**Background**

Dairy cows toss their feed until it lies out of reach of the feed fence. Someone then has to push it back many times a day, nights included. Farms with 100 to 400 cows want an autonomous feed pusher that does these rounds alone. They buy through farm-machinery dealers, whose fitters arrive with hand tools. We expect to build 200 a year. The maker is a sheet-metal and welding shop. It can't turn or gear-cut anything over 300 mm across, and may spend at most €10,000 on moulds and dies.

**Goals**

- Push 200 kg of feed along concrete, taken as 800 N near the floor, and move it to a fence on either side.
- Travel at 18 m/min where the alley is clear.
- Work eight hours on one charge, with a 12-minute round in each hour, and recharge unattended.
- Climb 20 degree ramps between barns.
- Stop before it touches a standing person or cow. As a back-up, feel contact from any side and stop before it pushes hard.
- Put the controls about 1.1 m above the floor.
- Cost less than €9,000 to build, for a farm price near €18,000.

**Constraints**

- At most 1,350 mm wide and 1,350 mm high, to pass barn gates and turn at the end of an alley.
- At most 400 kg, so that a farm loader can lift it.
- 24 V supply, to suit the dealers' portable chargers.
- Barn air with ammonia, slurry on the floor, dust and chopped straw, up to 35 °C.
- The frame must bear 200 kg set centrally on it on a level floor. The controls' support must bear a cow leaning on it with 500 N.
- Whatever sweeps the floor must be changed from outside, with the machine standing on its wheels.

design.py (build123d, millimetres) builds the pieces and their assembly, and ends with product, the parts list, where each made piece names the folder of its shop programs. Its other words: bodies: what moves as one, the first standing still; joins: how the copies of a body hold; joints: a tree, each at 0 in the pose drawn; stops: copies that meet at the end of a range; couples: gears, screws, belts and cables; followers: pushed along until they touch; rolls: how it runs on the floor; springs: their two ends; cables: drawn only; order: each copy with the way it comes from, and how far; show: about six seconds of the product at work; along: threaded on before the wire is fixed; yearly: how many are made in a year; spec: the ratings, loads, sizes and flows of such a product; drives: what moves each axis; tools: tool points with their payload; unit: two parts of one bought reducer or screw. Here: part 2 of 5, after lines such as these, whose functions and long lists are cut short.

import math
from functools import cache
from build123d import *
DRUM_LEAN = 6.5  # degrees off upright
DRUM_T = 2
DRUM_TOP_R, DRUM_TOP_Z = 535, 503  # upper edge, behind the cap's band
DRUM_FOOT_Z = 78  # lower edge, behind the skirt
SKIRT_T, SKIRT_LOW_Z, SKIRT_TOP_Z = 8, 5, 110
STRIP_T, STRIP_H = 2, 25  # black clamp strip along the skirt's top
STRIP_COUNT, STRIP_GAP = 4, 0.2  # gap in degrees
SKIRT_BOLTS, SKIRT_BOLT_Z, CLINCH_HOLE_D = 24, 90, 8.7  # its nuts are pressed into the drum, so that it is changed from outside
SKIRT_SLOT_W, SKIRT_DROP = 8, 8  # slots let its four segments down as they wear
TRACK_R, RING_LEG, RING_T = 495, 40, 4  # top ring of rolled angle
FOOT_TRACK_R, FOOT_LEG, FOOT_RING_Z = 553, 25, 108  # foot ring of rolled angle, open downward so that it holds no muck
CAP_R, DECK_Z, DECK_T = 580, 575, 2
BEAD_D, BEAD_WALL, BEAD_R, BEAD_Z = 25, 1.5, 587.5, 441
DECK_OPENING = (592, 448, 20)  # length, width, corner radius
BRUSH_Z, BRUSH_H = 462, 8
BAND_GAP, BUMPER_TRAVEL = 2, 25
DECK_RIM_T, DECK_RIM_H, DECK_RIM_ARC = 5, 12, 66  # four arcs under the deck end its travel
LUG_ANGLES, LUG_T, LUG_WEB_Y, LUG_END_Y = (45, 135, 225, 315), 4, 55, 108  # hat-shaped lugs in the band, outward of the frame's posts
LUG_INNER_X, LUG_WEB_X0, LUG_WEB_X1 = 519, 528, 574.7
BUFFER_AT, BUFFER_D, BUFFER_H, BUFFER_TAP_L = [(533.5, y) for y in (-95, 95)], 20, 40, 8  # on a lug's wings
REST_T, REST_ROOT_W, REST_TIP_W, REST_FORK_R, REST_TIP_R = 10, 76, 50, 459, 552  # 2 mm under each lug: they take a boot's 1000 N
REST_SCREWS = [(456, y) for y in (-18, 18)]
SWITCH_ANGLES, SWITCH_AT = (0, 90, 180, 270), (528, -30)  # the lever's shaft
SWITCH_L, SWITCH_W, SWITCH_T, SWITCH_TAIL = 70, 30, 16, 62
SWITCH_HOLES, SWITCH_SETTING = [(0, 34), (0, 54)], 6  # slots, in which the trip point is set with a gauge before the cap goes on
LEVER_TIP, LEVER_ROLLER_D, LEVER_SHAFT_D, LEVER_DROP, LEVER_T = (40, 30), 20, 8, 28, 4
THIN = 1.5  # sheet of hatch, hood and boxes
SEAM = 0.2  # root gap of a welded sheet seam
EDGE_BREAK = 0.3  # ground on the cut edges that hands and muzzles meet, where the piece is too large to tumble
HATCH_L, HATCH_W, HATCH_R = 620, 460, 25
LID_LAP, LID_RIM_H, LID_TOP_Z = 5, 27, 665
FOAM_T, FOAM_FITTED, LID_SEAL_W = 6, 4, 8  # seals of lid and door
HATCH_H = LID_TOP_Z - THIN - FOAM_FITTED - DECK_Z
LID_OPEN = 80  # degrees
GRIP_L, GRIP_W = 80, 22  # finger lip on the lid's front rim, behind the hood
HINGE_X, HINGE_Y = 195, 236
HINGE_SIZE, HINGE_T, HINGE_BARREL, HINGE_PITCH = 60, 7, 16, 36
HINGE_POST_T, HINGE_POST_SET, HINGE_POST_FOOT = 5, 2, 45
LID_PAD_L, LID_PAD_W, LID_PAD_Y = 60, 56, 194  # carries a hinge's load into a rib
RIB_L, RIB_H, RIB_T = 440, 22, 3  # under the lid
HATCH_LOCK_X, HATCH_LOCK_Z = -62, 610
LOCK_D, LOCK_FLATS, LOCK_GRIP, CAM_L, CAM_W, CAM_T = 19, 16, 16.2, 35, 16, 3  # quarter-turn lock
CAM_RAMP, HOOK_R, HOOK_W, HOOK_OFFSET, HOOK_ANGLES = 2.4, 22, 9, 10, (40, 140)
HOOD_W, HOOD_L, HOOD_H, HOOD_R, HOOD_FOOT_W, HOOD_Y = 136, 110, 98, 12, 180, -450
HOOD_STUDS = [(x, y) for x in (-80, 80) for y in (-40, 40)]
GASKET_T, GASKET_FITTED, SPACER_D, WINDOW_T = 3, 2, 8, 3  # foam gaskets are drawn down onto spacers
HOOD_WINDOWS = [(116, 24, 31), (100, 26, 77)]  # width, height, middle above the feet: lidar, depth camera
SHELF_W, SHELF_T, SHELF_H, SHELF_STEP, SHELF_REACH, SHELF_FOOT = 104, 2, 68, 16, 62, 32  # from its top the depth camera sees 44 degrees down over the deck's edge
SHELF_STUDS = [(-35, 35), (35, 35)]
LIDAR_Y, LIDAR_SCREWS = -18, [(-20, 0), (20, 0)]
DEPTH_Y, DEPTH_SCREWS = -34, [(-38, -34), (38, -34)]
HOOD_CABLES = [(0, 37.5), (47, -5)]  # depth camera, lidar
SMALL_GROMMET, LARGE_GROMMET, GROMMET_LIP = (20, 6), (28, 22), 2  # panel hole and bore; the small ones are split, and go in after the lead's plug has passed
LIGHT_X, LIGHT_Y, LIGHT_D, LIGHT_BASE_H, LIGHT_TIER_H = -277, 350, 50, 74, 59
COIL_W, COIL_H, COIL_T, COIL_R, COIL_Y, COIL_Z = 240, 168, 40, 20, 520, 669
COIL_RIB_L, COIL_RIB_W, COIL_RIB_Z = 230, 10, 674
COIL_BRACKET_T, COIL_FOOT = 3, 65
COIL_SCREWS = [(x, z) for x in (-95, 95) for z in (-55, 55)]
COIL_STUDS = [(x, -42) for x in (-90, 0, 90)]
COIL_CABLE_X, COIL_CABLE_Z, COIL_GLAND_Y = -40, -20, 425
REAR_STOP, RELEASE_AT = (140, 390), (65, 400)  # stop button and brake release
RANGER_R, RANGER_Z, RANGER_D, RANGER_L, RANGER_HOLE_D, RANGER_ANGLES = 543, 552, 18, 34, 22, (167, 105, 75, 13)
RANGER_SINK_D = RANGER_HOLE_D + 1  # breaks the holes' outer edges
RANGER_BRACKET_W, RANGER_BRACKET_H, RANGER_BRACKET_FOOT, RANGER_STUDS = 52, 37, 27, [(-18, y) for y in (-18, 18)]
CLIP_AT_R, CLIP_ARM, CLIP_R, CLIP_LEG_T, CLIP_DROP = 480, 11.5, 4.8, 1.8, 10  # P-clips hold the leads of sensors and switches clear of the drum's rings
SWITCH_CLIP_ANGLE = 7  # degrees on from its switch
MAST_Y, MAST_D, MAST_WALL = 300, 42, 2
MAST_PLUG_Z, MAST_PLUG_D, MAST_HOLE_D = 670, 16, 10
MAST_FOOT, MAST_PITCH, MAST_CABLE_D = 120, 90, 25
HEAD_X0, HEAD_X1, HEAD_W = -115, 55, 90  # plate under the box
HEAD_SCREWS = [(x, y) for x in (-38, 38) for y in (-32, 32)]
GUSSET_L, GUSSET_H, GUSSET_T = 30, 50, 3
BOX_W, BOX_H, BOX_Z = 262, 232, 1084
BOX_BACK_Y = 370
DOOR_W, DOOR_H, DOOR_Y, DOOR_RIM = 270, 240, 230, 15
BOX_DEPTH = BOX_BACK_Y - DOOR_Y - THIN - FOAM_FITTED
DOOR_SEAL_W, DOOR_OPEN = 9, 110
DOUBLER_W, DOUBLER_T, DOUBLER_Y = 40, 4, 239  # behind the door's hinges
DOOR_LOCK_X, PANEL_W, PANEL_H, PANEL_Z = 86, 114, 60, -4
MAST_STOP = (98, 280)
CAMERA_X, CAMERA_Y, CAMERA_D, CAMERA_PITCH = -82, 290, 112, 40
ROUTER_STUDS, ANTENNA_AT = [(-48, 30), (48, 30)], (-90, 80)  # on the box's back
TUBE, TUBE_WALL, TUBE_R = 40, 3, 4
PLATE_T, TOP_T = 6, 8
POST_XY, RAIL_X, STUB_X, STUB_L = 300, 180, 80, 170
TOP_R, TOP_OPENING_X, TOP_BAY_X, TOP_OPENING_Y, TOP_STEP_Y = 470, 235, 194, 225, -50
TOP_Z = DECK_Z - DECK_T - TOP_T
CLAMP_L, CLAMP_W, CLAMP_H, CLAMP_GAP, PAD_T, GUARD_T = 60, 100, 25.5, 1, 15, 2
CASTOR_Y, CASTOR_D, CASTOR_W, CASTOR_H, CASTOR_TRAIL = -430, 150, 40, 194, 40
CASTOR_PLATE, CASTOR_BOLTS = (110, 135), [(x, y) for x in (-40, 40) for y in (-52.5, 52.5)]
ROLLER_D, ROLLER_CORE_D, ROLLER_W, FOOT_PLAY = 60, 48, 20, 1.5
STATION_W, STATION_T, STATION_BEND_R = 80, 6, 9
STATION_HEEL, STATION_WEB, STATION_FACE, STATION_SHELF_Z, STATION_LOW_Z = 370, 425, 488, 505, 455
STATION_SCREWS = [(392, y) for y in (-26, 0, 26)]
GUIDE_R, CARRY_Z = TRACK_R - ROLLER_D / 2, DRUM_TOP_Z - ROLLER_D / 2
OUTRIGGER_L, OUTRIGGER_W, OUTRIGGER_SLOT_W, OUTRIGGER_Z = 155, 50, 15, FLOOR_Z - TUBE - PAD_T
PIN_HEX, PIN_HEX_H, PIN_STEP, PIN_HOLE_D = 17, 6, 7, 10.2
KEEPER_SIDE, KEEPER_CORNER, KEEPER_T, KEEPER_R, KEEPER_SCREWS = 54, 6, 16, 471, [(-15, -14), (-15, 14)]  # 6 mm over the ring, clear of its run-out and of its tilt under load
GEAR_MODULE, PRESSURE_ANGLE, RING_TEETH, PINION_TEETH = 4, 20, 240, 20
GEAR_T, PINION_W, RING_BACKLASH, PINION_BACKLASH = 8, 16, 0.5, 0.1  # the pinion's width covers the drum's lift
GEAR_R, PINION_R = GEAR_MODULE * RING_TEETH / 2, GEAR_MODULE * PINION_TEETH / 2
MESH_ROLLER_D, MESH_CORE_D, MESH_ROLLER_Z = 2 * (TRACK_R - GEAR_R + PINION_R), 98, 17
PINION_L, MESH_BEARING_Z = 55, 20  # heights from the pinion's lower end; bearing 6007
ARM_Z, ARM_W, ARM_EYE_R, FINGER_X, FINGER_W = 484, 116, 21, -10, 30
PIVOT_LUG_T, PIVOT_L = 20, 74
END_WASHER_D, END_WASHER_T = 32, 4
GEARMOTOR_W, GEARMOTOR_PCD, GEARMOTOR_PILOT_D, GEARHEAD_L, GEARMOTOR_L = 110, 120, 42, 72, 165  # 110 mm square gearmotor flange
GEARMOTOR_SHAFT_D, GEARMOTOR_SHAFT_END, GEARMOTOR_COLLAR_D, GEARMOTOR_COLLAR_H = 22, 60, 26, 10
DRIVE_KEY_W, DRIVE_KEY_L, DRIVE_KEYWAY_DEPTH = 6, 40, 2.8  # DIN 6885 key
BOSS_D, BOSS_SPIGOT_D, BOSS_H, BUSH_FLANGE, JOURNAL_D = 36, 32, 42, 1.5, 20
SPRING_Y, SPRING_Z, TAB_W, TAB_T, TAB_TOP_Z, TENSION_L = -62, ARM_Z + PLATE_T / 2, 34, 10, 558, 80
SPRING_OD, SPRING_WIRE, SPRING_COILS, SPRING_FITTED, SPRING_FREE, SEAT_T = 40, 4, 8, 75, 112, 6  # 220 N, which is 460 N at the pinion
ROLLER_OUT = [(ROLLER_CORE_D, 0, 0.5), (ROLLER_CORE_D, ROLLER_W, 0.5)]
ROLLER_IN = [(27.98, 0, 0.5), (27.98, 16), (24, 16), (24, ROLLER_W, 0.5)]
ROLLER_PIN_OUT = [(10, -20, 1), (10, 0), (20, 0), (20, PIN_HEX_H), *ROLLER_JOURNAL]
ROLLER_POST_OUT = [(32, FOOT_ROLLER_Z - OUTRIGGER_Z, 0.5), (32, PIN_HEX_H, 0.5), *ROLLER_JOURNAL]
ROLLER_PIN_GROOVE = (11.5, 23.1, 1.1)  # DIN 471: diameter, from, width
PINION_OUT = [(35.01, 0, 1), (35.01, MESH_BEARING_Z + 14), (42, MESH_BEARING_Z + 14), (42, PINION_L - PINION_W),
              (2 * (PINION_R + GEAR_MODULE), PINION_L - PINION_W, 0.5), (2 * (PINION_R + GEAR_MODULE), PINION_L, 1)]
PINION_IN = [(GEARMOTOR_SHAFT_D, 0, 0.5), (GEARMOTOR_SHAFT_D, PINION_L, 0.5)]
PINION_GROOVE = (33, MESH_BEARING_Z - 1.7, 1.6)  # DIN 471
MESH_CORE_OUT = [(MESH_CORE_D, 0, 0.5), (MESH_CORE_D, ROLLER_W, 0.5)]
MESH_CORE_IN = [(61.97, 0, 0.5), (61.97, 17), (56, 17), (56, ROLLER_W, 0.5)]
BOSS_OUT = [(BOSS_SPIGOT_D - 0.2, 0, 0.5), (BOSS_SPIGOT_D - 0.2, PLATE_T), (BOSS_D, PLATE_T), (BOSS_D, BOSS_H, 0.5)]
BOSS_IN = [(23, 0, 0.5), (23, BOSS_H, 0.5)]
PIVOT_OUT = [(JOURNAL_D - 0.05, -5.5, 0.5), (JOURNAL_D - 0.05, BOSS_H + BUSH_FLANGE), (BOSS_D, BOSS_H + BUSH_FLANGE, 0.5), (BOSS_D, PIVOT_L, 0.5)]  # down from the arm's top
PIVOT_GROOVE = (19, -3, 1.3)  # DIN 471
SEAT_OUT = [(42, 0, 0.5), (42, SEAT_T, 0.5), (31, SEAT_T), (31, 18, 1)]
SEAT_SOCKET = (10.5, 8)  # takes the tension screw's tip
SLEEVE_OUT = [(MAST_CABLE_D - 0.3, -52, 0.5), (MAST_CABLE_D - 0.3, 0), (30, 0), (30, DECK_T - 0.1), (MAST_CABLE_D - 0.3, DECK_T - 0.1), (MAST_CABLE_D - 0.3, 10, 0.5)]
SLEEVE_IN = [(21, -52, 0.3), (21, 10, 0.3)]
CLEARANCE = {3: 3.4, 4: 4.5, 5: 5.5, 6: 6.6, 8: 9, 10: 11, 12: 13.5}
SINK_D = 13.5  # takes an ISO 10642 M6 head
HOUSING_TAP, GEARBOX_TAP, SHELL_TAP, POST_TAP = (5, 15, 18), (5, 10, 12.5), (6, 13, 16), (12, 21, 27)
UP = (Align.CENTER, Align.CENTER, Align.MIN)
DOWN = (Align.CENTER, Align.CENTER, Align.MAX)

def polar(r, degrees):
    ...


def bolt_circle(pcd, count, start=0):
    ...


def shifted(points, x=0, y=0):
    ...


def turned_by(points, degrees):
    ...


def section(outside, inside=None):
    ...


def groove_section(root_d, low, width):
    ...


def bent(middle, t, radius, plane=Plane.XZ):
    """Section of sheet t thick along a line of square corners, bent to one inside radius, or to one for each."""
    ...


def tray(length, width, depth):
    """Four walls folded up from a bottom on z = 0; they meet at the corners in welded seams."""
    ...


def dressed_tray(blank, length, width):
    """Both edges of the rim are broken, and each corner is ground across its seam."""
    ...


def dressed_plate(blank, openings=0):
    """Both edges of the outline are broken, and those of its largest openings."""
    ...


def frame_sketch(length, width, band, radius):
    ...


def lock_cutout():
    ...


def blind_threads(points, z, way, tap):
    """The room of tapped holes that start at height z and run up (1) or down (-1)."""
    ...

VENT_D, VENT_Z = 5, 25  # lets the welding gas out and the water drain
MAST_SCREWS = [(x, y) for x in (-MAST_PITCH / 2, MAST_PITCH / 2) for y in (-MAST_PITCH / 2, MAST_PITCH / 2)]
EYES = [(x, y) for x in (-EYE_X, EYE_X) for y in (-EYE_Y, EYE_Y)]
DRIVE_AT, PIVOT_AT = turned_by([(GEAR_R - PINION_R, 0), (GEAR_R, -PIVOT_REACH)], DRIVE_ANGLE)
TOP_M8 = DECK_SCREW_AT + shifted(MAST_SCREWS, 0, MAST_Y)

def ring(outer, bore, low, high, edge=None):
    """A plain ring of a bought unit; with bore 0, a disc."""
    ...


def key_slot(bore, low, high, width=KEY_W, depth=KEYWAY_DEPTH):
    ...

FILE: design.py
# ================================================================ castor
def make_castor_plate():
    with BuildPart() as plate:
        with BuildSketch():
            RectangleRounded(*CASTOR_PLATE, 10)
        extrude(amount=-4)
        with Locations(*CASTOR_BOLTS):
            Hole(CLEARANCE[10] / 2)
        revolve(section([(16, -26), (21, -22.2), (14, -22.2), (14, -10.3), (79, -10.3), (62, -4)]), Axis.Z)  # upper race and king pin
    return plate.part


def make_castor_fork():
    crown, axle, hub = -18, CASTOR_D / 2 - CASTOR_H, 59
    with BuildPart() as fork:
        leg = hub / 2 + 2
        extrude(bent([(-leg, -CASTOR_H), (-leg, crown - 2), (leg, crown - 2), (leg, -CASTOR_H)], 4, 6), CASTOR_D, both=True)
        with BuildSketch(Plane.YZ):
            with Locations((CASTOR_TRAIL, axle)):
                Circle(16)
            with Locations((0, crown - 7)):
                Rectangle(86, 14)
            make_hull()
        extrude(amount=CASTOR_D, both=True, mode=Mode.INTERSECT)
        revolve(section([(86, crown), (79, -10.4)]), Axis.Z)  # lower race
        Cylinder(7.1, 60, mode=Mode.SUBTRACT)
        with Locations(Plane.YZ), Locations((CASTOR_TRAIL, axle)):
            Cylinder(6, hub + 20)
        for side in (-1, 1):
            with BuildSketch(Plane((side * (leg + 2), CASTOR_TRAIL, axle), (0, 1, 0), (side, 0, 0))):
                RegularPolygon(9, 6, major_radius=False)
            extrude(amount=8)
    return fork.part


def make_castor_wheel():
    side = [(25.6, 29.3), (25.6, 8), (100, 8), (104, CASTOR_W / 2), (CASTOR_D, CASTOR_W / 2, 5)]
    with BuildPart() as wheel:
        revolve(section([(row[0], -row[1], *row[2:]) for row in side] + side[::-1], [(12.2, -29.3), (12.2, 29.3)]), Axis.Z)
    return wheel.part


# ================================================================ drum
LEAN_COS, LEAN_SIN = polar(1, DRUM_LEAN)


def on_drum(z, out=0):
    """Radius and height of the point that lies so far out from the drum's skin at height z."""
    return DRUM_TOP_R + (DRUM_TOP_Z - z) * LEAN_SIN / LEAN_COS + out * LEAN_COS, z + out * LEAN_SIN


def drum_place(angle, out):
    """On the skirt's bolt circle, with z pointing out of the drum."""
    r, z = on_drum(SKIRT_BOLT_Z, out)
    return Plane((*polar(r, angle), z), (*polar(1, angle + 90), 0), (*polar(LEAN_COS, angle), LEAN_SIN)).location


SKIRT_ANGLES = [(k + 0.5) * 360 / SKIRT_BOLTS for k in range(SKIRT_BOLTS)]
# Conical bands: lower and upper height on the skin, outer face from the skin, thickness, degrees round, bolt hole, its stretch upward.
DRUM_BAND = (DRUM_FOOT_Z, DRUM_TOP_Z, 0, DRUM_T, 180, CLINCH_HOLE_D, 0)
SKIRT_BAND = (SKIRT_LOW_Z, SKIRT_TOP_Z, SKIRT_T, SKIRT_T, 360 / STRIP_COUNT - STRIP_GAP / 2, SKIRT_SLOT_W, SKIRT_DROP)
STRIP_BAND = (SKIRT_BOLT_Z - STRIP_H / 2, SKIRT_BOLT_Z + STRIP_H / 2, SKIRT_T + STRIP_T, STRIP_T, 360 / STRIP_COUNT - STRIP_GAP, CLEARANCE[6], 0)


def band_bolts(arc):
    return [a for a in ((b + 180) % 360 - 180 for b in SKIRT_ANGLES) if abs(a) < arc / 2]


def band_hole(d, stretch):
    with BuildSketch() as sketch:
        with Locations((0, stretch / 2)):
            if stretch:
                SlotCenterToCenter(stretch, d, rotation=90)
            else:
                Circle(d / 2)
    return sketch.sketch


def conical_band(low, high, out, t, arc, hole, stretch, broken=()):
    """Rolled sheet on the drum's cone, with its middle toward +x, and the named edges broken."""
    corners = {"lower outer": on_drum(low, out), "upper outer": on_drum(high, out), "upper inner": on_drum(high, out - t), "lower inner": on_drum(low, out - t)}
    with BuildPart() as band:
        with BuildSketch(Plane.XZ.rotated((0, 0, -arc / 2))) as outline:
            Polygon(*corners.values(), align=None)
            for name in broken:
                chamfer(outline.vertices().sort_by_distance(corners[name])[0], EDGE_BREAK)
        revolve(axis=Axis.Z, revolution_arc=arc)
        with BuildSketch(*[Plane(drum_place(a, out + t / 2)) for a in band_bolts(arc)]):
            add(band_hole(hole, stretch))
        extrude(amount=-2 * t, mode=Mode.SUBTRACT)
    return band.part


def make_drum_half():
    """The skirt flexes over its lower edges."""
    return conical_band(*DRUM_BAND, broken=("lower outer", "lower inner"))


def make_skirt():
    return conical_band(*SKIRT_BAND)


def make_skirt_strip():
    return conical_band(*STRIP_BAND, broken=("lower outer", "upper outer"))


def angle_ring(track_r, leg):
    """Angle rolled with one leg outward; the rollers run inside the other."""
    with BuildPart() as angle:
        add(ring(2 * (track_r + leg), 2 * track_r, 0, RING_T))
        add(ring(2 * (track_r + RING_T), 2 * track_r, 0, leg))
    return angle.part


def make_top_ring():
    return angle_ring(TRACK_R, RING_LEG)


def make_foot_ring():
    return angle_ring(FOOT_TRACK_R, FOOT_LEG)


def make_outrigger():
    """Reaches out from a corner of the frame; its origin is the foot roller's axis, and x points outward."""
    with BuildPart() as outrigger:
        with BuildSketch():
            with Locations((OUTRIGGER_W / 2 - OUTRIGGER_L / 2, 0)):
                RectangleRounded(OUTRIGGER_L, OUTRIGGER_W, 12)
            SlotCenterToCenter(6, OUTRIGGER_SLOT_W, mode=Mode.SUBTRACT)  # the roller is set to a radius gauge before the drum goes on
        extrude(amount=PAD_T)
    return outrigger.part


def make_roller_post():
    """Hangs under an outrigger; the feed's push goes through it into the frame."""
    with BuildPart() as post:
        revolve(section(ROLLER_POST_OUT), Axis.Z)
        revolve(groove_section(*ROLLER_PIN_GROOVE), Axis.Z, mode=Mode.SUBTRACT)
        add(blind_threads([(0, 0)], ROLLER_POST_OUT[0][1], 1, POST_TAP), mode=Mode.SUBTRACT)
    return post.part


def make_roller_bracket():
    """Hangs from the top plate with x outward; carries one guide roller and one carrying roller."""
    half = STATION_T / 2
    line = [(STATION_HEEL, TOP_Z - half), (STATION_WEB - half, TOP_Z - half), (STATION_WEB - half, STATION_SHELF_Z - half),
            (STATION_FACE - half, STATION_SHELF_Z - half), (STATION_FACE - half, STATION_LOW_Z)]
    with BuildPart() as bracket:
        extrude(bent(line, STATION_T, STATION_BEND_R), STATION_W / 2, both=True)
        with Locations(*[(x, y, TOP_Z) for x, y in STATION_SCREWS]):
            Hole(CLEARANCE[6] / 2, STATION_T)
        with Locations((GUIDE_R, 0, STATION_SHELF_Z), Plane((STATION_FACE, 0, CARRY_Z), z_dir=(1, 0, 0))):
            Hole(PIN_HOLE_D / 2, STATION_T)
    return bracket.part


def make_roller_pin():
    with BuildPart() as pin:
        revolve(section(ROLLER_PIN_OUT), Axis.Z)
        revolve(groove_section(*ROLLER_PIN_GROOVE), Axis.Z, mode=Mode.SUBTRACT)
        with BuildSketch():
            RegularPolygon(PIN_HEX / 2, 6, major_radius=False)
        extrude(amount=50, both=True, mode=Mode.INTERSECT)
    return pin.part


def make_roller_core():
    with BuildPart() as core:
        revolve(section(ROLLER_OUT, ROLLER_IN), Axis.Z)
    return core.part


def make_roller_tread():
    return ring(ROLLER_D, ROLLER_CORE_D, 1, ROLLER_W - 1, 1)


def make_keeper():
    with BuildPart() as keeper:
        with BuildSketch():
            RectangleRounded(KEEPER_SIDE, KEEPER_SIDE, KEEPER_CORNER)
        extrude(amount=KEEPER_T)
        with Locations(*KEEPER_SCREWS):
            Hole(6 / 2)
    return keeper.part


GEARMOTOR_SCREWS = bolt_circle(GEARMOTOR_PCD, 4, 45)
ARM_PIVOT = (PIVOT_AT[0] - DRIVE_AT[0], PIVOT_AT[1] - DRIVE_AT[1])
LUG_PIVOT = (PIVOT_AT[0] - POST_XY - TUBE / 2, PIVOT_AT[1] + POST_XY)


def make_drive_arm():
    """Its origin is the pinion's axis; the spring bears on the edge of its finger."""
    half, (px, py), spring, seat = ARM_W / 2, ARM_PIVOT, SPRING_Y - DRIVE_AT[1], SEAT_OUT[0][0] / 2 + 8
    with BuildPart() as arm:
        with BuildSketch() as outline:
            Polygon((px + ARM_EYE_R, py), (half, -half), (half, half), (FINGER_X + FINGER_W, spring + seat), (FINGER_X, spring + seat), (FINGER_X, spring - seat),
                    (-half, half), (-half, -half), (px - ARM_EYE_R, py), align=None)
            fillet(outline.vertices().sort_by(Axis.Y)[2:], 8)
            with Locations(ARM_PIVOT):
                Circle(ARM_EYE_R)
        extrude(amount=PLATE_T)
        for points, d in ((GEARMOTOR_SCREWS, CLEARANCE[8]), ([(0, 0)], GEARMOTOR_PILOT_D + 0.3), ([ARM_PIVOT], BOSS_SPIGOT_D)):
            with Locations(*points):
                Hole(d / 2)
    return arm.part


def make_arm_boss():
    with BuildPart() as boss:
        revolve(section(BOSS_OUT, BOSS_IN), Axis.Z)
    return boss.part


def make_spring_tab():
    """Hangs from the inner face of the left rail; its origin is the tension screw's axis."""
    with BuildPart() as tab:
        with BuildSketch():
            Rectangle(TAB_W, TAB_TOP_Z - SPRING_Z, align=(Align.CENTER, Align.MIN))
            Circle(TAB_W / 2)
        extrude(amount=TAB_T)
        Hole(10 / 2)
    return tab.part


def make_pivot_lug():
    """Reaches out from the front left post, on whose face its origin lies."""
    root, (px, py), eye = TUBE / 2 - TUBE_R, LUG_PIVOT, BOSS_D / 2 + 2
    with BuildPart() as lug:
        with BuildSketch():
            Polygon((0, -root), (px, py - eye), (px, py + eye), (0, root), align=None)
            with Locations(LUG_PIVOT):
                Circle(eye)
        extrude(amount=PIVOT_LUG_T)
        with Locations(LUG_PIVOT):
            Hole(CLEARANCE[12] / 2)
    return lug.part


def make_pivot_post():
    with BuildPart() as post:
        revolve(section(PIVOT_OUT), Axis.Z)
        revolve(groove_section(*PIVOT_GROOVE), Axis.Z, mode=Mode.SUBTRACT)
        add(blind_threads([(0, 0)], PIVOT_L, -1, POST_TAP), mode=Mode.SUBTRACT)
    return post.part


def make_spring_seat():
    with BuildPart() as seat:
        revolve(section(SEAT_OUT), Axis.Z)
        Cylinder(SEAT_SOCKET[0] / 2, SEAT_SOCKET[1], align=UP, mode=Mode.SUBTRACT)
    return seat.part


def make_tension_spring():
    return ring(SPRING_OD, SPRING_OD - 2 * SPRING_WIRE, 0, SPRING_FITTED)


def involute_tooth(teeth, low, high, thinner, arcs):
    """One tooth on +x from radius low to high, so much thinner than half a pitch; each flank is a chain of arcs on the involute."""
    pitch_r = GEAR_MODULE * teeth / 2
    base_r = pitch_r * math.cos(math.radians(PRESSURE_ANGLE))

    def involute(r):
        return math.tan(math.acos(base_r / r)) - math.acos(base_r / r)

    start = max(low, base_r)
    radii = [start + (high - start) * k / (2 * arcs) for k in range(2 * arcs + 1)]
    angles = [math.degrees((math.pi * GEAR_MODULE / 2 - thinner) / (2 * pitch_r) + involute(pitch_r) - involute(r)) for r in radii]
    right, left = ([polar(r, side * a) for r, a in zip(radii, angles)] for side in (-1, 1))
    with BuildSketch() as tooth:
        with BuildLine():
            for flank in (right, left):
                for k in range(arcs):
                    ThreePointArc(*flank[2 * k:2 * k + 3])
            ThreePointArc(right[-1], (high, 0), left[-1])
            Polyline(left[0], polar(low - 1, angles[0]), polar(low - 1, -angles[0]), right[0])
        make_face()
    return tooth.sketch


def make_gear_ring():
    """Its gaps have the shape of outer teeth."""
    tips = GEAR_R - GEAR_MODULE
    gap = involute_tooth(RING_TEETH, tips - 0.5, GEAR_R + 1.25 * GEAR_MODULE, -RING_BACKLASH, arcs=1)
    with BuildPart() as gear:
        with BuildSketch():
            Circle(TRACK_R)
            Circle(tips, mode=Mode.SUBTRACT)
            with PolarLocations(0, RING_TEETH):
                add(gap, mode=Mode.SUBTRACT)
        extrude(amount=GEAR_T)
    return gear.part


def make_pinion():
    root, tips = PINION_R - 1.25 * GEAR_MODULE, PINION_R + GEAR_MODULE
    tooth = involute_tooth(PINION_TEETH, root, tips + 0.2, PINION_BACKLASH, arcs=3)
    with BuildPart() as pinion:
        revolve(section(PINION_OUT, PINION_IN), Axis.Z)
        with BuildSketch() as outline:
            Circle(root)
            with PolarLocations(0, PINION_TEETH):
                add(tooth)
            fillet(outline.vertices().sort_by_distance((0, 0))[:2 * PINION_TEETH], 0.45 * GEAR_MODULE)
        extrude(amount=PINION_L, mode=Mode.INTERSECT)
        add(key_slot(GEARMOTOR_SHAFT_D, 0, PINION_L, DRIVE_KEY_W, DRIVE_KEYWAY_DEPTH), rotation=(0, 0, -90), mode=Mode.SUBTRACT)
        revolve(groove_section(*PINION_GROOVE), Axis.Z, mode=Mode.SUBTRACT)
    return pinion.part


def make_mesh_roller_core():
    with BuildPart() as core:
        revolve(section(MESH_CORE_OUT, MESH_CORE_IN), Axis.Z)
    return core.part


def make_mesh_roller_tread():
    return ring(MESH_ROLLER_D, MESH_CORE_D, 1, ROLLER_W - 1, 1)


def make_end_washer():
    return ring(END_WASHER_D, CLEARANCE[6], 0, END_WASHER_T)


def make_gearmotor_body():
    """Flange face on z = 0, gearhead and brushless motor below it."""
    with BuildPart() as body:
        with BuildSketch():
            RectangleRounded(GEARMOTOR_W, GEARMOTOR_W, 8)
        extrude(amount=-GEARHEAD_L)
        with BuildSketch(Plane.XY.offset(-GEARHEAD_L)):
            RectangleRounded(GEARMOTOR_W - 6, GEARMOTOR_W - 6, 20)
        extrude(amount=GEARHEAD_L - GEARMOTOR_L)
        Cylinder(GEARMOTOR_PILOT_D / 2, 4, align=UP)
        Cylinder(GEARMOTOR_COLLAR_D / 2 + 0.05, 100, mode=Mode.SUBTRACT)
        with Locations(*GEARMOTOR_SCREWS):
            Cylinder(4, 16, align=DOWN, mode=Mode.SUBTRACT)
    return body.part


def make_gearmotor_shaft():
    journal = GEARMOTOR_SHAFT_D - 0.02
    with BuildPart() as shaft:
        revolve(section([(GEARMOTOR_COLLAR_D, -50), (GEARMOTOR_COLLAR_D, GEARMOTOR_COLLAR_H), (journal, GEARMOTOR_COLLAR_H), (journal, GEARMOTOR_SHAFT_END, 0.5)]), Axis.Z)
        with BuildSketch(Plane.XZ.offset(-7.5)):
            with Locations((0, (GEARMOTOR_COLLAR_H + GEARMOTOR_SHAFT_END) / 2)):
                SlotOverall(DRIVE_KEY_L, DRIVE_KEY_W, rotation=90)
        extrude(amount=-DRIVE_KEY_W)  # its key
        with Locations((0, 0, GEARMOTOR_SHAFT_END)):
            Cylinder(3, 16, align=DOWN, mode=Mode.SUBTRACT)
    return shaft.part


def make_pivot_bush():
    with BuildPart() as bush:
        revolve(section([(30, -BUSH_FLANGE), (30, 0), (23, 0), (23, 15, 0.5)], [(JOURNAL_D + 0.04, -BUSH_FLANGE), (JOURNAL_D + 0.04, 15)]), Axis.Z)
    return bush.part


# ================================================================ cap and hatch
BEAD_ARC = 360 - math.degrees(SEAM / BEAD_R)
BAND_Z = BEAD_Z + math.sqrt((BEAD_D / 2) ** 2 - (BEAD_R - CAP_R + EDGE_BREAK) ** 2)
BAND_H = DECK_Z - DECK_T - BAND_GAP - BAND_Z
DECK_RIM_R = CAP_R - DECK_T - BUMPER_TRAVEL - DECK_RIM_T / 2
LUG_H = BUFFER_H + LUG_T - BAND_GAP
BUFFER_STUDS = [p for a in LUG_ANGLES for p in turned_by(BUFFER_AT, a)]
SWITCH_STUDS = [p for a in SWITCH_ANGLES for p in turned_by(shifted(SWITCH_HOLES, *SWITCH_AT), a)]
SENSOR_STUDS = [p for a in RANGER_ANGLES for p in turned_by(shifted(RANGER_STUDS, RANGER_R), a)]
DECK_M5_STUDS = shifted(HOOD_STUDS + SHELF_STUDS, 0, HOOD_Y)
CLIP_ANGLES = [*RANGER_ANGLES, *(a + SWITCH_CLIP_ANGLE for a in SWITCH_ANGLES)]
CLIP_STUDS = [p for a in CLIP_ANGLES for p in turned_by([(CLIP_AT_R, CLIP_ARM)], a)]
DECK_M6_STUDS = shifted(COIL_STUDS, 0, COIL_Y)


def deck_blank():
    with BuildPart() as deck:
        with BuildSketch():
            Circle(CAP_R)
            RectangleRounded(*DECK_OPENING, mode=Mode.SUBTRACT)
        extrude(amount=DECK_T)
        for points, d in ((TOP_M8, CLEARANCE[8]), (EYES, CLEARANCE[12]), ([(0, MAST_Y)], SLEEVE_OUT[2][0] + 1), (shifted(HOOD_CABLES, 0, HOOD_Y), SMALL_GROMMET[0]),
                          ([(LIGHT_X, LIGHT_Y), REAR_STOP, RELEASE_AT], 22.3), ([(COIL_CABLE_X, COIL_GLAND_Y)], 16.2),
                          (DECK_M5_STUDS + CLIP_STUDS + SWITCH_STUDS + SENSOR_STUDS, 5), (DECK_M6_STUDS + BUFFER_STUDS, 6)):
            with Locations(*points):
                Hole(d / 2)
    return deck.part


def make_deck():
    return dressed_plate(deck_blank())


def make_deck_rim():
    """Stiffens the deck's edge between two lugs, and stops the bumper."""
    with BuildPart() as rim:
        with BuildSketch(Plane.XZ), Locations((DECK_RIM_R, DECK_RIM_H / 2)):
            Rectangle(DECK_RIM_T, DECK_RIM_H)
        revolve(axis=Axis.Z, revolution_arc=DECK_RIM_ARC)
    return rim.part


def make_bumper_lug():
    """Its origin lies on the drum's axis, and its outer edge in the band. Its crown is captive between a rest and the deck, and its wings take two mounts."""
    hat = [(LUG_END_Y, LUG_T / 2), (LUG_WEB_Y, LUG_T / 2), (LUG_WEB_Y, LUG_H - LUG_T / 2)]
    crown, wing = LUG_WEB_Y - 1.5 * LUG_T, LUG_WEB_Y + 1.5 * LUG_T
    side = [(LUG_INNER_X, crown - 10), (LUG_WEB_X0, crown), (LUG_WEB_X0, wing), (LUG_INNER_X, LUG_END_Y), (LUG_WEB_X1, LUG_END_Y), (LUG_WEB_X1, crown), (CAP_R, crown - 10)]
    with BuildPart() as lug:
        extrude(bent(hat + [(-y, z) for y, z in hat[::-1]], LUG_T, LUG_T, Plane.YZ), CAP_R, dir=(1, 0, 0))
        with BuildSketch():
            Polygon(*[(x, -y) for x, y in side], *side[::-1], align=None)
            Circle(CAP_R - DECK_T, mode=Mode.INTERSECT)
        extrude(amount=2 * LUG_H, both=True, mode=Mode.INTERSECT)
        with Locations(*BUFFER_AT):
            Hole(CLEARANCE[6] / 2)
    return lug.part


def make_bumper_rest():
    """Reaches out from under the top plate, over the drum's ring; its fork clears the corner of a post, and its origin lies on the drum's axis."""
    root, tip = REST_ROOT_W / 2, REST_TIP_W / 2
    side = [(REST_TIP_R, tip), (TRACK_R, tip), (TOP_R, root), (REST_FORK_R - root + 6, root), (REST_FORK_R - root + 6, root - 6)]
    with BuildPart() as rest:
        with BuildSketch() as outline:
            Polygon(*side, (REST_FORK_R, 0), *[(x, -y) for x, y in side[::-1]], align=None)
            fillet(outline.vertices().sort_by(Axis.X)[4:], 6)
        extrude(amount=REST_T)
        with Locations(*REST_SCREWS):
            Hole(6 / 2)
    return rest.part


def make_bumper_mount():
    with BuildPart() as mount:
        Cylinder(BUFFER_D / 2, BUFFER_H, align=UP)
        with Locations((0, 0, 0), (0, 0, BUFFER_H)):
            Cylinder(6 / 2, 2 * BUFFER_TAP_L, mode=Mode.SUBTRACT)
    return mount.part


def make_bumper_switch():
    """Hangs under z = 0, with its lever's shaft on the z axis."""
    with BuildPart() as switch:
        with BuildSketch():
            with Locations((0, SWITCH_TAIL - SWITCH_L / 2)):
                RectangleRounded(SWITCH_W, SWITCH_L, 3)
            with Locations(*SWITCH_HOLES):
                SlotCenterToCenter(SWITCH_SETTING, 5.3, mode=Mode.SUBTRACT)
        extrude(amount=-SWITCH_T)
        with Locations((0, 0, -SWITCH_T)):
            Cylinder(LEVER_SHAFT_D / 2, SWITCH_T, mode=Mode.SUBTRACT)
    return switch.part


def make_switch_lever():
    """The switch's spring keeps the roller on the band; the whole travel turns the lever 36 degrees further."""
    with BuildPart() as lever:
        add(ring(LEVER_SHAFT_D, 0, -LEVER_DROP, -SWITCH_T / 2))
        with BuildSketch(Plane.XY.offset(-LEVER_DROP)):
            SlotCenterPoint(Vector(LEVER_TIP) / 2, LEVER_TIP, 12)
        extrude(amount=-LEVER_T)
        with Locations((*LEVER_TIP, -LEVER_DROP - LEVER_T)):
            add(ring(LEVER_ROLLER_D, 0, -8, 0, 1))
    return lever.part


def make_sensor_bracket():
    """Hangs under z = 0, with the face that carries a range sensor on x = 0."""
    half = DECK_T / 2
    with BuildPart() as bracket:
        extrude(bent([(-RANGER_BRACKET_FOOT, -half), (-half, -half), (-half, -RANGER_BRACKET_H)], DECK_T, DECK_T), RANGER_BRACKET_W / 2, both=True)
        with Locations(*RANGER_STUDS):
            Hole(CLEARANCE[5] / 2)
        with Locations(Plane.YZ), Locations((0, RANGER_Z - DECK_Z + DECK_T)):
            Hole(RANGER_D / 2 + 0.25)
    return bracket.part


def ranger_place(angle, r=CAP_R, z=RANGER_Z):
    return Plane((*polar(r, angle), z), (0, 0, 1), (*polar(1, angle), 0)).location


def make_cap_band():
    with BuildPart() as band:
        add(ring(2 * CAP_R, 2 * (CAP_R - DECK_T), 0, BAND_H))
        chamfer(band.edges().filter_by(GeomType.CIRCLE), EDGE_BREAK)
        with Locations(*[ranger_place(a, z=RANGER_Z - BAND_Z) for a in RANGER_ANGLES]):
            CounterSinkHole(RANGER_HOLE_D / 2, RANGER_SINK_D / 2, 2 * DECK_T, counter_sink_angle=90)
    return band.part


def make_cap_bead():
    with BuildPart() as bead:
        with BuildSketch(Plane.XZ):
            with Locations((BEAD_R, 0)):
                Circle(BEAD_D / 2)
                Circle(BEAD_D / 2 - BEAD_WALL, mode=Mode.SUBTRACT)
        revolve(axis=Axis.Z, revolution_arc=BEAD_ARC)
        with Locations((0, BEAD_R, -BEAD_D / 2)):
            Cylinder(VENT_D / 2, 8, mode=Mode.SUBTRACT)
    return bead.part

def make_brush_seal():
    """Strip brush: a carrier in the band, and bristles that reach to the drum."""
    inner, tips = 2 * (CAP_R - DECK_T), 2 * math.ceil(on_drum(BRUSH_Z)[0] + 1)
    with BuildPart() as brush:
        add(ring(inner, inner - 16, 0, BRUSH_H))
        add(ring(inner - 16, tips, 2.5, BRUSH_H - 2.5))
    return brush.part


def make_coaming():
    """The hatch's wall: one strip, closed by a seam at the rear."""
    x, y = (HATCH_L - THIN) / 2, (HATCH_W - THIN) / 2
    with BuildPart() as coaming:
        extrude(bent([(-SEAM / 2, y), (-x, y), (-x, -y), (x, -y), (x, y), (SEAM / 2, y)], THIN, HATCH_R - THIN, Plane.XY), HATCH_H, dir=(0, 0, 1))
        extrude(Plane((HATCH_LOCK_X, -y, HATCH_LOCK_Z - DECK_Z), (1, 0, 0), (0, -1, 0)) * lock_cutout(), THIN, both=True, mode=Mode.SUBTRACT)
    return coaming.part


LID_L, LID_W, LID_R, LID_Z = HATCH_L + 2 * LID_LAP, HATCH_W + 2 * LID_LAP, HATCH_R + LID_LAP, LID_TOP_Z - THIN
LEAF_HOLES = [(-HINGE_PITCH / 2, HINGE_PITCH / 2), (HINGE_PITCH / 2, HINGE_PITCH / 2)]
LID_HOLES = [(x + u, HINGE_Y - v) for x in (-HINGE_X, HINGE_X) for u, v in LEAF_HOLES]


def lid_blank():
    with BuildPart() as lid:
        with BuildSketch():
            RectangleRounded(LID_L, LID_W, LID_R)
        extrude(amount=THIN)
        with Locations(*LID_HOLES):
            Hole(CLEARANCE[6] / 2)
    return lid.part


def make_lid():
    return dressed_plate(lid_blank())


def make_lid_rim():
    """Hangs from the lid's front and sides; the rear stays free to swing."""
    x, y = (LID_L - THIN) / 2, (LID_W - THIN) / 2
    with BuildPart() as rim:
        extrude(bent([(-x, LID_W / 2 - LID_R), (-x, -y), (x, -y), (x, LID_W / 2 - LID_R)], THIN, LID_R - THIN, Plane.XY), LID_RIM_H, dir=(0, 0, 1))
    return rim.part


def make_lid_grip():
    with BuildPart() as grip:
        with BuildSketch() as outline:
            Rectangle(GRIP_L, GRIP_W, align=(Align.CENTER, Align.MAX))
            fillet(outline.vertices().group_by(Axis.Y)[0], 10)
        extrude(amount=RIB_T)
    return grip.part


LID_PAD_HOLES = [(x, HINGE_Y - y - LID_PAD_Y) for x, y in LEAF_HOLES]


def make_lid_pad():
    with BuildPart() as pad:
        with BuildSketch():
            RectangleRounded(LID_PAD_W, LID_PAD_L, 3)
        extrude(amount=PLATE_T)
        with Locations(*LID_PAD_HOLES):
            Hole(6 / 2)
    return pad.part


def make_lid_rib():
    end, step = RIB_L / 2, LID_PAD_Y - LID_PAD_L / 2 - SEAM
    with BuildPart() as rib:
        with BuildSketch():
            Polygon((-end, 0), (-end, -8), (0, -RIB_H), (end - 12, -RIB_H), (end, -12), (end, -PLATE_T), (step, -PLATE_T), (step, 0), align=None)
        extrude(amount=RIB_T)
    return rib.part


def make_lid_seal():
    with BuildPart() as seal:
        extrude(frame_sketch(HATCH_L + 5, HATCH_W + 5, LID_SEAL_W, HATCH_R + 2.5), FOAM_T)
    return seal.part


def make_lid_catch():
    """Hangs from the lid straight above the lock; the hook turns in over its toe."""
    toe = HATCH_LOCK_Z + HOOK_R - 0.05 - LID_Z
    with BuildPart() as catch:
        with BuildSketch():
            Polygon((0, 0), (0, toe), (-9, toe), (-9, toe - 8), (12, toe - 8), (32, 0), align=None)
        extrude(amount=RIB_T)
    return catch.part


def make_hinge_post():
    t = HINGE_POST_T
    web, top = HINGE_POST_SET + t / 2, LID_TOP_Z - DECK_Z - t / 2
    with BuildPart() as post:
        extrude(bent([(HINGE_POST_FOOT, t / 2), (web, t / 2), (web, top), (HINGE_SIZE / 2 + 2, top)], t, t, Plane.YZ), HINGE_SIZE / 2, both=True)
        with Locations(*[(x, y, top) for x, y in LEAF_HOLES]):
            Hole(CLEARANCE[6] / 2, t)
    return post.part


def hinge_leaf(side, low, high):
    """Leaf of a torque hinge, its back on z = 0 and its barrel from low to high along x."""
    gap = HINGE_BARREL / 2 + 0.3
    with BuildPart() as leaf:
        with Locations((0, side * (HINGE_SIZE / 2 + gap) / 2)):
            Box(HINGE_SIZE, HINGE_SIZE / 2 - gap, HINGE_T, align=UP)
        fillet(leaf.edges().filter_by(Axis.Z).sort_by(lambda e: side * e.center().Y)[-2:], 3)
        with Locations(((low + high) / 2, side * gap / 2)):
            Box(high - low, gap, HINGE_T, align=UP)
        with Locations(Plane(((low + high) / 2, 0, HINGE_BARREL / 2), z_dir=(1, 0, 0))):
            Cylinder(HINGE_BARREL / 2, high - low)
        with Locations(*[(x, side * y, HINGE_T) for x, y in LEAF_HOLES]):
            CounterSinkHole(3.2, SINK_D / 2, counter_sink_angle=90)
    return leaf.part


def make_hinge_fixed_leaf():
    with BuildPart() as leaf:
        add(hinge_leaf(1, -HINGE_SIZE / 2, 7))
        with Locations(Plane((0, 0, HINGE_BARREL / 2), z_dir=(1, 0, 0))):
            Cylinder(4, HINGE_SIZE - 1)  # pin
        with Locations(Location((-5, 0, HINGE_BARREL / 2), (-LID_OPEN, 0, 0))), Locations((0, -9, HINGE_T - HINGE_BARREL / 2)):
            Box(12, 5, 4, align=UP)  # stop
    return leaf.part


def make_hinge_moving_leaf():
    with BuildPart() as leaf:
        add(hinge_leaf(-1, 7.2, HINGE_SIZE / 2))
        with Locations(Plane((0, 0, HINGE_BARREL / 2), z_dir=(1, 0, 0))):
            Cylinder(4.02, HINGE_SIZE, mode=Mode.SUBTRACT)
    return leaf.part


def lock_barrel(face):
    """Quarter-turn lock: the door's face is z = 0."""
    with BuildPart() as barrel:
        Cylinder(LOCK_D / 2, LOCK_GRIP - 0.2, align=DOWN)
        Box(LOCK_D, LOCK_FLATS, 50, mode=Mode.INTERSECT)
        extrude(face, 4)
        chamfer(barrel.edges().group_by(Axis.Z)[-1], 1.5)
        with Locations((0, 0, 4)):
            CounterBoreHole(6.55, 7.6, 3)
    return barrel.part


def make_hatch_lock():
    return lock_barrel(Circle(18))


def make_door_lock():
    return lock_barrel(SlotOverall(80, 24, rotation=90))


def make_lock_plug():
    with BuildPart() as plug:
        revolve(section([(13, -LOCK_GRIP), (13, 1), (15, 1), (15, 4.5, 0.5)]), Axis.Z)
        with Locations((0, 0, 4.5)):
            Box(2.3, 7.8, 14, align=DOWN, mode=Mode.SUBTRACT)
    return plug.part


def make_lock_cam():
    """A tongue along +x, bevelled so that it draws the door onto its seal."""
    with BuildPart() as cam:
        with BuildSketch(Plane.XY.offset(-LOCK_GRIP - CAM_RAMP)) as outline:
            with Locations(((CAM_L - CAM_W / 2) / 2, 0)):
                RectangleRounded(CAM_L + CAM_W / 2, CAM_W, 6)
        extrude(amount=CAM_RAMP - CAM_T)
        extrude(outline.sketch, CAM_RAMP, taper=60)
        extrude(Plane.XY.offset(-LOCK_GRIP - CAM_T) * hexagon(8), -2.5)
    return cam.part


def make_hook_cam():
    """Its inner edge closes in on the axis, and pulls straight toward it when shut, so that the seal can't turn it back."""
    tip, heel = HOOK_ANGLES
    with BuildPart() as cam:
        with BuildSketch(Plane.XY.offset(-LOCK_GRIP)):
            Circle(HOOK_R + HOOK_W)
            with Locations((0, -HOOK_OFFSET)):
                Circle(HOOK_R + HOOK_OFFSET, mode=Mode.SUBTRACT)
            Polygon((0, 0), polar(60, tip), polar(60, heel), align=None, mode=Mode.INTERSECT)
            SlotCenterPoint(polar(12.5, heel), polar(25, heel), 12)
            Circle(CAM_W / 2)
        extrude(amount=-CAM_T)
        extrude(Plane.XY.offset(-LOCK_GRIP - CAM_T) * hexagon(8), -2.5)
    return cam.part


def make_lifting_eye():
    """DIN 580 M12."""
    with BuildPart() as eye:
        revolve(section([(12, -20.5, 1), (12, 0), (30, 0), (30, 4.5), (7, 10)]), Axis.Z)
        with Locations(Location((0, 0, 26), (90, 0, 0))):
            Torus(21, 6)
    return eye.part


# ================================================================ sensors on the deck
def make_sensor_hood():
    side = [(HOOD_FOOT_W / 2, THIN / 2), ((HOOD_W - THIN) / 2, THIN / 2), ((HOOD_W - THIN) / 2, HOOD_H - THIN / 2)]
    with BuildPart() as hood:
        extrude(bent(side + [(-x, z) for x, z in side[::-1]], THIN, [THIN, HOOD_R - THIN, HOOD_R - THIN, THIN]), HOOD_L / 2, both=True)
        with Locations(*HOOD_STUDS):
            Hole(CLEARANCE[5] / 2)
    return hood.part


def hood_end():
    with BuildSketch() as sketch:
        Rectangle(HOOD_W - 2 * THIN, HOOD_H - THIN, align=(Align.CENTER, Align.MIN))
        fillet(sketch.vertices().group_by(Axis.Y)[-1], HOOD_R - THIN)
    return sketch.sketch


def make_hood_back():
    with BuildPart() as back:
        extrude(hood_end(), THIN)
    return back.part


def make_hood_front():
    with BuildPart() as front:
        with BuildSketch():
            add(hood_end())
            for width, height, middle in HOOD_WINDOWS:
                with Locations((0, middle)):
                    RectangleRounded(width, height, 4, mode=Mode.SUBTRACT)
        extrude(amount=THIN)
    return front.part


def make_sensor_window():
    with BuildPart() as window:
        with BuildSketch():
            with Locations((0, 54.5)):
                RectangleRounded(HOOD_W - 10, 79, 8)
        extrude(amount=WINDOW_T)
    return window.part


def make_hood_gasket():
    with BuildPart() as gasket:
        with BuildSketch():
            RectangleRounded(HOOD_FOOT_W, HOOD_L + 4, 3)
            RectangleRounded(HOOD_W - 16, HOOD_L - 10, 3, mode=Mode.SUBTRACT)
        extrude(amount=GASKET_T)
        with Locations(*HOOD_STUDS):
            Hole(SPACER_D / 2 + 0.1)
    return gasket.part


def make_sensor_shelf():
    half = SHELF_T / 2
    line = [(SHELF_STEP + SHELF_FOOT, half), (SHELF_STEP + half, half), (SHELF_STEP + half, SHELF_H - half), (SHELF_STEP - SHELF_REACH, SHELF_H - half)]
    with BuildPart() as shelf:
        extrude(bent(line, SHELF_T, SHELF_T, Plane.YZ), SHELF_W / 2, both=True)
        with BuildSketch():
            with Locations((0, HOOD_CABLES[0][1] + 10)):
                SlotCenterToCenter(20, SMALL_GROMMET[0] + 2 * GROMMET_LIP + 2, rotation=90)  # clears the grommet
        extrude(amount=SHELF_T, mode=Mode.SUBTRACT)
        for points, d in ((SHELF_STUDS, CLEARANCE[5]), (LIDAR_SCREWS + DEPTH_SCREWS, CLEARANCE[3])):
            with Locations(*points):
                Hole(d / 2, 100)
    return shelf.part


def make_lidar():
    """It is mounted head down."""
    with BuildPart() as lidar:
        with BuildSketch():
            RectangleRounded(56, 56, 8)
        extrude(amount=20)
        add(ring(50, 0, 20, 46, 1.5))
        with Locations(*shifted(LIDAR_SCREWS, 0, -LIDAR_Y)):
            Cylinder(1.5, 6, align=UP, mode=Mode.SUBTRACT)
    return lidar.part


def make_depth_camera():
    """Its mounting face lies on z = 0, and it looks toward -y."""
    with BuildPart() as camera:
        with BuildSketch(Plane.XZ):
            with Locations((0, -12.5)):
                RectangleRounded(94, 25, 5)
        extrude(amount=12.5, both=True)
        with Locations(Plane.XZ.offset(12.5)), Locations(*[(x, -12.5) for x in (-30, -10, 10, 30)]):
            Hole(5, 1)
        with Locations(*shifted(DEPTH_SCREWS, 0, -DEPTH_Y)):
            Cylinder(1.5, 6, align=DOWN, mode=Mode.SUBTRACT)
    return camera.part


def make_range_sensor():
    with BuildPart() as sensor:
        revolve(section([(RANGER_D, -RANGER_L, 1), (RANGER_D, 0), (23, 0), (23, 3, 1)], [(0, -RANGER_L), (0, 2.5), (14, 2.5), (14, 3)]), Axis.Z)
    return sensor.part


def make_light_base():
    with BuildPart() as base:
        revolve(section([(22, -16, 1), (22, 0), (LIGHT_D, 0), (LIGHT_D, LIGHT_BASE_H, 0.8)]), Axis.Z)
    return base.part


def make_light_tier():
    return ring(LIGHT_D, LIGHT_D - 6, 0, LIGHT_TIER_H, 0.8)


def make_light_cap():
    return ring(LIGHT_D, 0, 0, 4, 1.5)


COIL_BRACKET_H = COIL_Z + COIL_H / 2 - DECK_Z


def make_coil_bracket():
    """Its origin lies on the deck, under the face that carries the charging receiver."""
    t, middle = COIL_BRACKET_T, COIL_Z - DECK_Z
    with BuildPart() as bracket:
        extrude(bent([(-COIL_FOOT, t / 2), (-t / 2, t / 2), (-t / 2, COIL_BRACKET_H)], t, t + 1, Plane.YZ), COIL_W / 2, both=True)
        fillet(bracket.edges().filter_by(Axis.Y).group_by(Axis.Z)[-1], COIL_R)
        with BuildSketch():
            with Locations(*COIL_STUDS):
                SlotCenterToCenter(16, CLEARANCE[6], rotation=90)  # sets the gap to the dock's coil
        extrude(amount=t, mode=Mode.SUBTRACT)
        for points, d in ((COIL_SCREWS, CLEARANCE[6]), ([(COIL_CABLE_X, COIL_CABLE_Z)], 20)):
            with Locations(Plane.XZ), Locations(*shifted(points, 0, middle)):
                Hole(d / 2, 2 * t)
    return bracket.part


def make_coil_rib():
    with BuildPart() as rib:
        with BuildSketch() as outline:
            Rectangle(COIL_RIB_L, COIL_RIB_W, align=(Align.CENTER, Align.MAX))
            fillet(outline.vertices().group_by(Axis.Y)[0], 6)
        extrude(amount=COIL_BRACKET_T)
    return rib.part


def make_charging_receiver():
    """Potted coil; its back lies on z = 0."""
    with BuildPart() as coil:
        with BuildSketch():
            RectangleRounded(COIL_W, COIL_H, COIL_R)
        extrude(amount=-COIL_T)
        fillet(coil.edges().group_by(Axis.Z)[0], 5)
        with Locations(*COIL_SCREWS):
            Cylinder(3, 12, align=DOWN, mode=Mode.SUBTRACT)
    return coil.part


def make_stop_body():
    """Emergency stop for a 22.3 panel hole; the panel's face is z = 0."""
    with BuildPart() as body:
        revolve(section([(22, -14), (22, 1), (29.5, 1), (29.5, 12, 1)]), Axis.Z)
    return body.part


def make_stop_head():
    with BuildPart() as head:
        revolve(section([(20, 12), (20, 18), (40, 20), (40, 29), (30, 33)]), Axis.Z)
    return head.part


def make_stop_guard():
    with BuildPart() as guard:
        revolve(section([(56, 0, 1), (60, 20)], [(22.3, 0), (22.3, 1), (52, 1), (56, 20)]), Axis.Z)
    return guard.part


def make_stop_contacts():
    with BuildPart() as contacts:
        with Locations((0, 0, -14)):
            Box(22, 38, 33, align=DOWN)
    return contacts.part


def make_release_body():
    """Flush push button for a 22.3 panel hole; the panel's face is z = 0."""
    with BuildPart() as body:
        revolve(section([(22, -14), (22, 0), (29.5, 0), (29.5, 11, 2)], [(0, -14), (0, 5), (22.8, 5), (22.8, 11)]), Axis.Z)
    return body.part


def make_release_head():
    return ring(22.5, 0, 5, 11, 0.8)


# ================================================================ mast
BOX_LOW_Z = BOX_Z - BOX_H / 2
HEAD_Z = BOX_LOW_Z - PLATE_T
MAST_L = HEAD_Z - DECK_Z - PLATE_T
CAMERA_AT = (CAMERA_X, CAMERA_Y - MAST_Y)
CAMERA_SCREWS = shifted([(0, -CAMERA_PITCH / 2), (0, CAMERA_PITCH / 2)], *CAMERA_AT)


def make_mast():
    with BuildPart() as mast:
        add(ring(MAST_D, MAST_D - 2 * MAST_WALL, 0, MAST_L))
        with Locations(Plane.XZ.offset(MAST_D / 2)), Locations((0, MAST_PLUG_Z - DECK_Z - PLATE_T)):
            Hole(MAST_HOLE_D / 2, 3 * MAST_WALL)  # cable exit for an optional module
    return mast.part


def make_mast_plug():
    """Blanking plug; the mast's face is z = 0, and its barb lies behind the wall."""
    grip = MAST_WALL + 0.9
    with BuildPart() as plug:
        revolve(section([(MAST_HOLE_D - 1, -6), (MAST_HOLE_D + 1.2, -grip), (MAST_HOLE_D, -grip), (MAST_HOLE_D, 0), (MAST_PLUG_D, 0), (MAST_PLUG_D, 2, 1)]), Axis.Z)
    return plug.part


def make_cable_sleeve():
    """Lines the cables' way through frame, deck and mast foot; its collar lies in the deck."""
    with BuildPart() as sleeve:
        revolve(section(SLEEVE_OUT, SLEEVE_IN), Axis.Z)
    return sleeve.part


def make_mast_foot():
    with BuildPart() as foot:
        with BuildSketch():
            RectangleRounded(MAST_FOOT, MAST_FOOT, 10)
        extrude(amount=PLATE_T)
        Hole(MAST_CABLE_D / 2)
        with Locations(*MAST_SCREWS):
            Hole(CLEARANCE[8] / 2)
    return foot.part


def make_mast_head():
    with BuildPart() as head:
        with BuildSketch():
            with Locations(((HEAD_X0 + HEAD_X1) / 2, 0)):
                RectangleRounded(HEAD_X1 - HEAD_X0, HEAD_W, 10)
        extrude(amount=PLATE_T)
        for points, d in (([(0, 0)], 34), (HEAD_SCREWS, 6), (CAMERA_SCREWS, CLEARANCE[6]), ([CAMERA_AT], 26)):
            with Locations(*points):
                Hole(d / 2)
    return head.part


def make_mast_gusset():
    with BuildPart() as gusset:
        with BuildSketch():
            Polygon((0, 0), (-GUSSET_L, 0), (-GUSSET_L, 12 - GUSSET_H), (12 - GUSSET_L, -GUSSET_H), (0, -GUSSET_H), align=None)
        extrude(amount=GUSSET_T)
    return gusset.part


def mast_box_blank():
    """Its back lies on z = 0, and y is up."""
    floor = Plane((0, -BOX_H / 2, BOX_BACK_Y - MAST_Y), (1, 0, 0), (0, 1, 0))
    with BuildPart() as box:
        add(tray(BOX_W, BOX_H, BOX_DEPTH))
        for points, d in (([(0, 0)], LARGE_GROMMET[0]), (HEAD_SCREWS + CAMERA_SCREWS, CLEARANCE[6]), ([CAMERA_AT], SMALL_GROMMET[0]), (shifted([MAST_STOP], 0, -MAST_Y), 22.3)):
            with Locations(floor), Locations(*points):
                Hole(d / 2, 2 * THIN)
        for points, d in ((ROUTER_STUDS, 5), ([ANTENNA_AT], 12.3)):
            with Locations(*points):
                Hole(d / 2, 2 * THIN)
    return box.part


def make_mast_box():
    return dressed_tray(mast_box_blank(), BOX_W, BOX_H)


def box_door_blank():
    """Its face lies on z = 0, and it is drawn from inside."""
    with BuildPart() as door:
        add(tray(DOOR_W, DOOR_H, DOOR_RIM))
        with BuildSketch():
            with Locations((-DOOR_LOCK_X, 0)):
                add(lock_cutout())
            with Locations((0, PANEL_Z)):
                RectangleRounded(PANEL_W - 10, PANEL_H - 10, 2)
        extrude(amount=THIN, mode=Mode.SUBTRACT)
    return door.part


def make_box_door():
    return dressed_tray(box_door_blank(), DOOR_W, DOOR_H)


def make_door_seal():
    with BuildPart() as seal:
        extrude(frame_sketch(DOOR_W - 4 * THIN, DOOR_H - 4 * THIN, DOOR_SEAL_W, 2), FOAM_T)
    return seal.part


def make_hinge_doubler():
    """Backs the box's hinge side from floor to roof."""
    with BuildPart() as doubler:
        Box(DOUBLER_W, BOX_H - 2 * THIN - SEAM, DOUBLER_T, align=(Align.MIN, Align.CENTER, Align.MIN))
    return doubler.part


def make_door_catch():
    with BuildPart() as catch:
        with BuildSketch() as outline:
            Rectangle(BOX_W / 2 - THIN - DOOR_LOCK_X - CAM_L + 9, 40, align=(Align.MAX, Align.CENTER))
            fillet(outline.vertices().group_by(Axis.X)[0], 5)
        extrude(amount=CAM_T)
    return catch.part
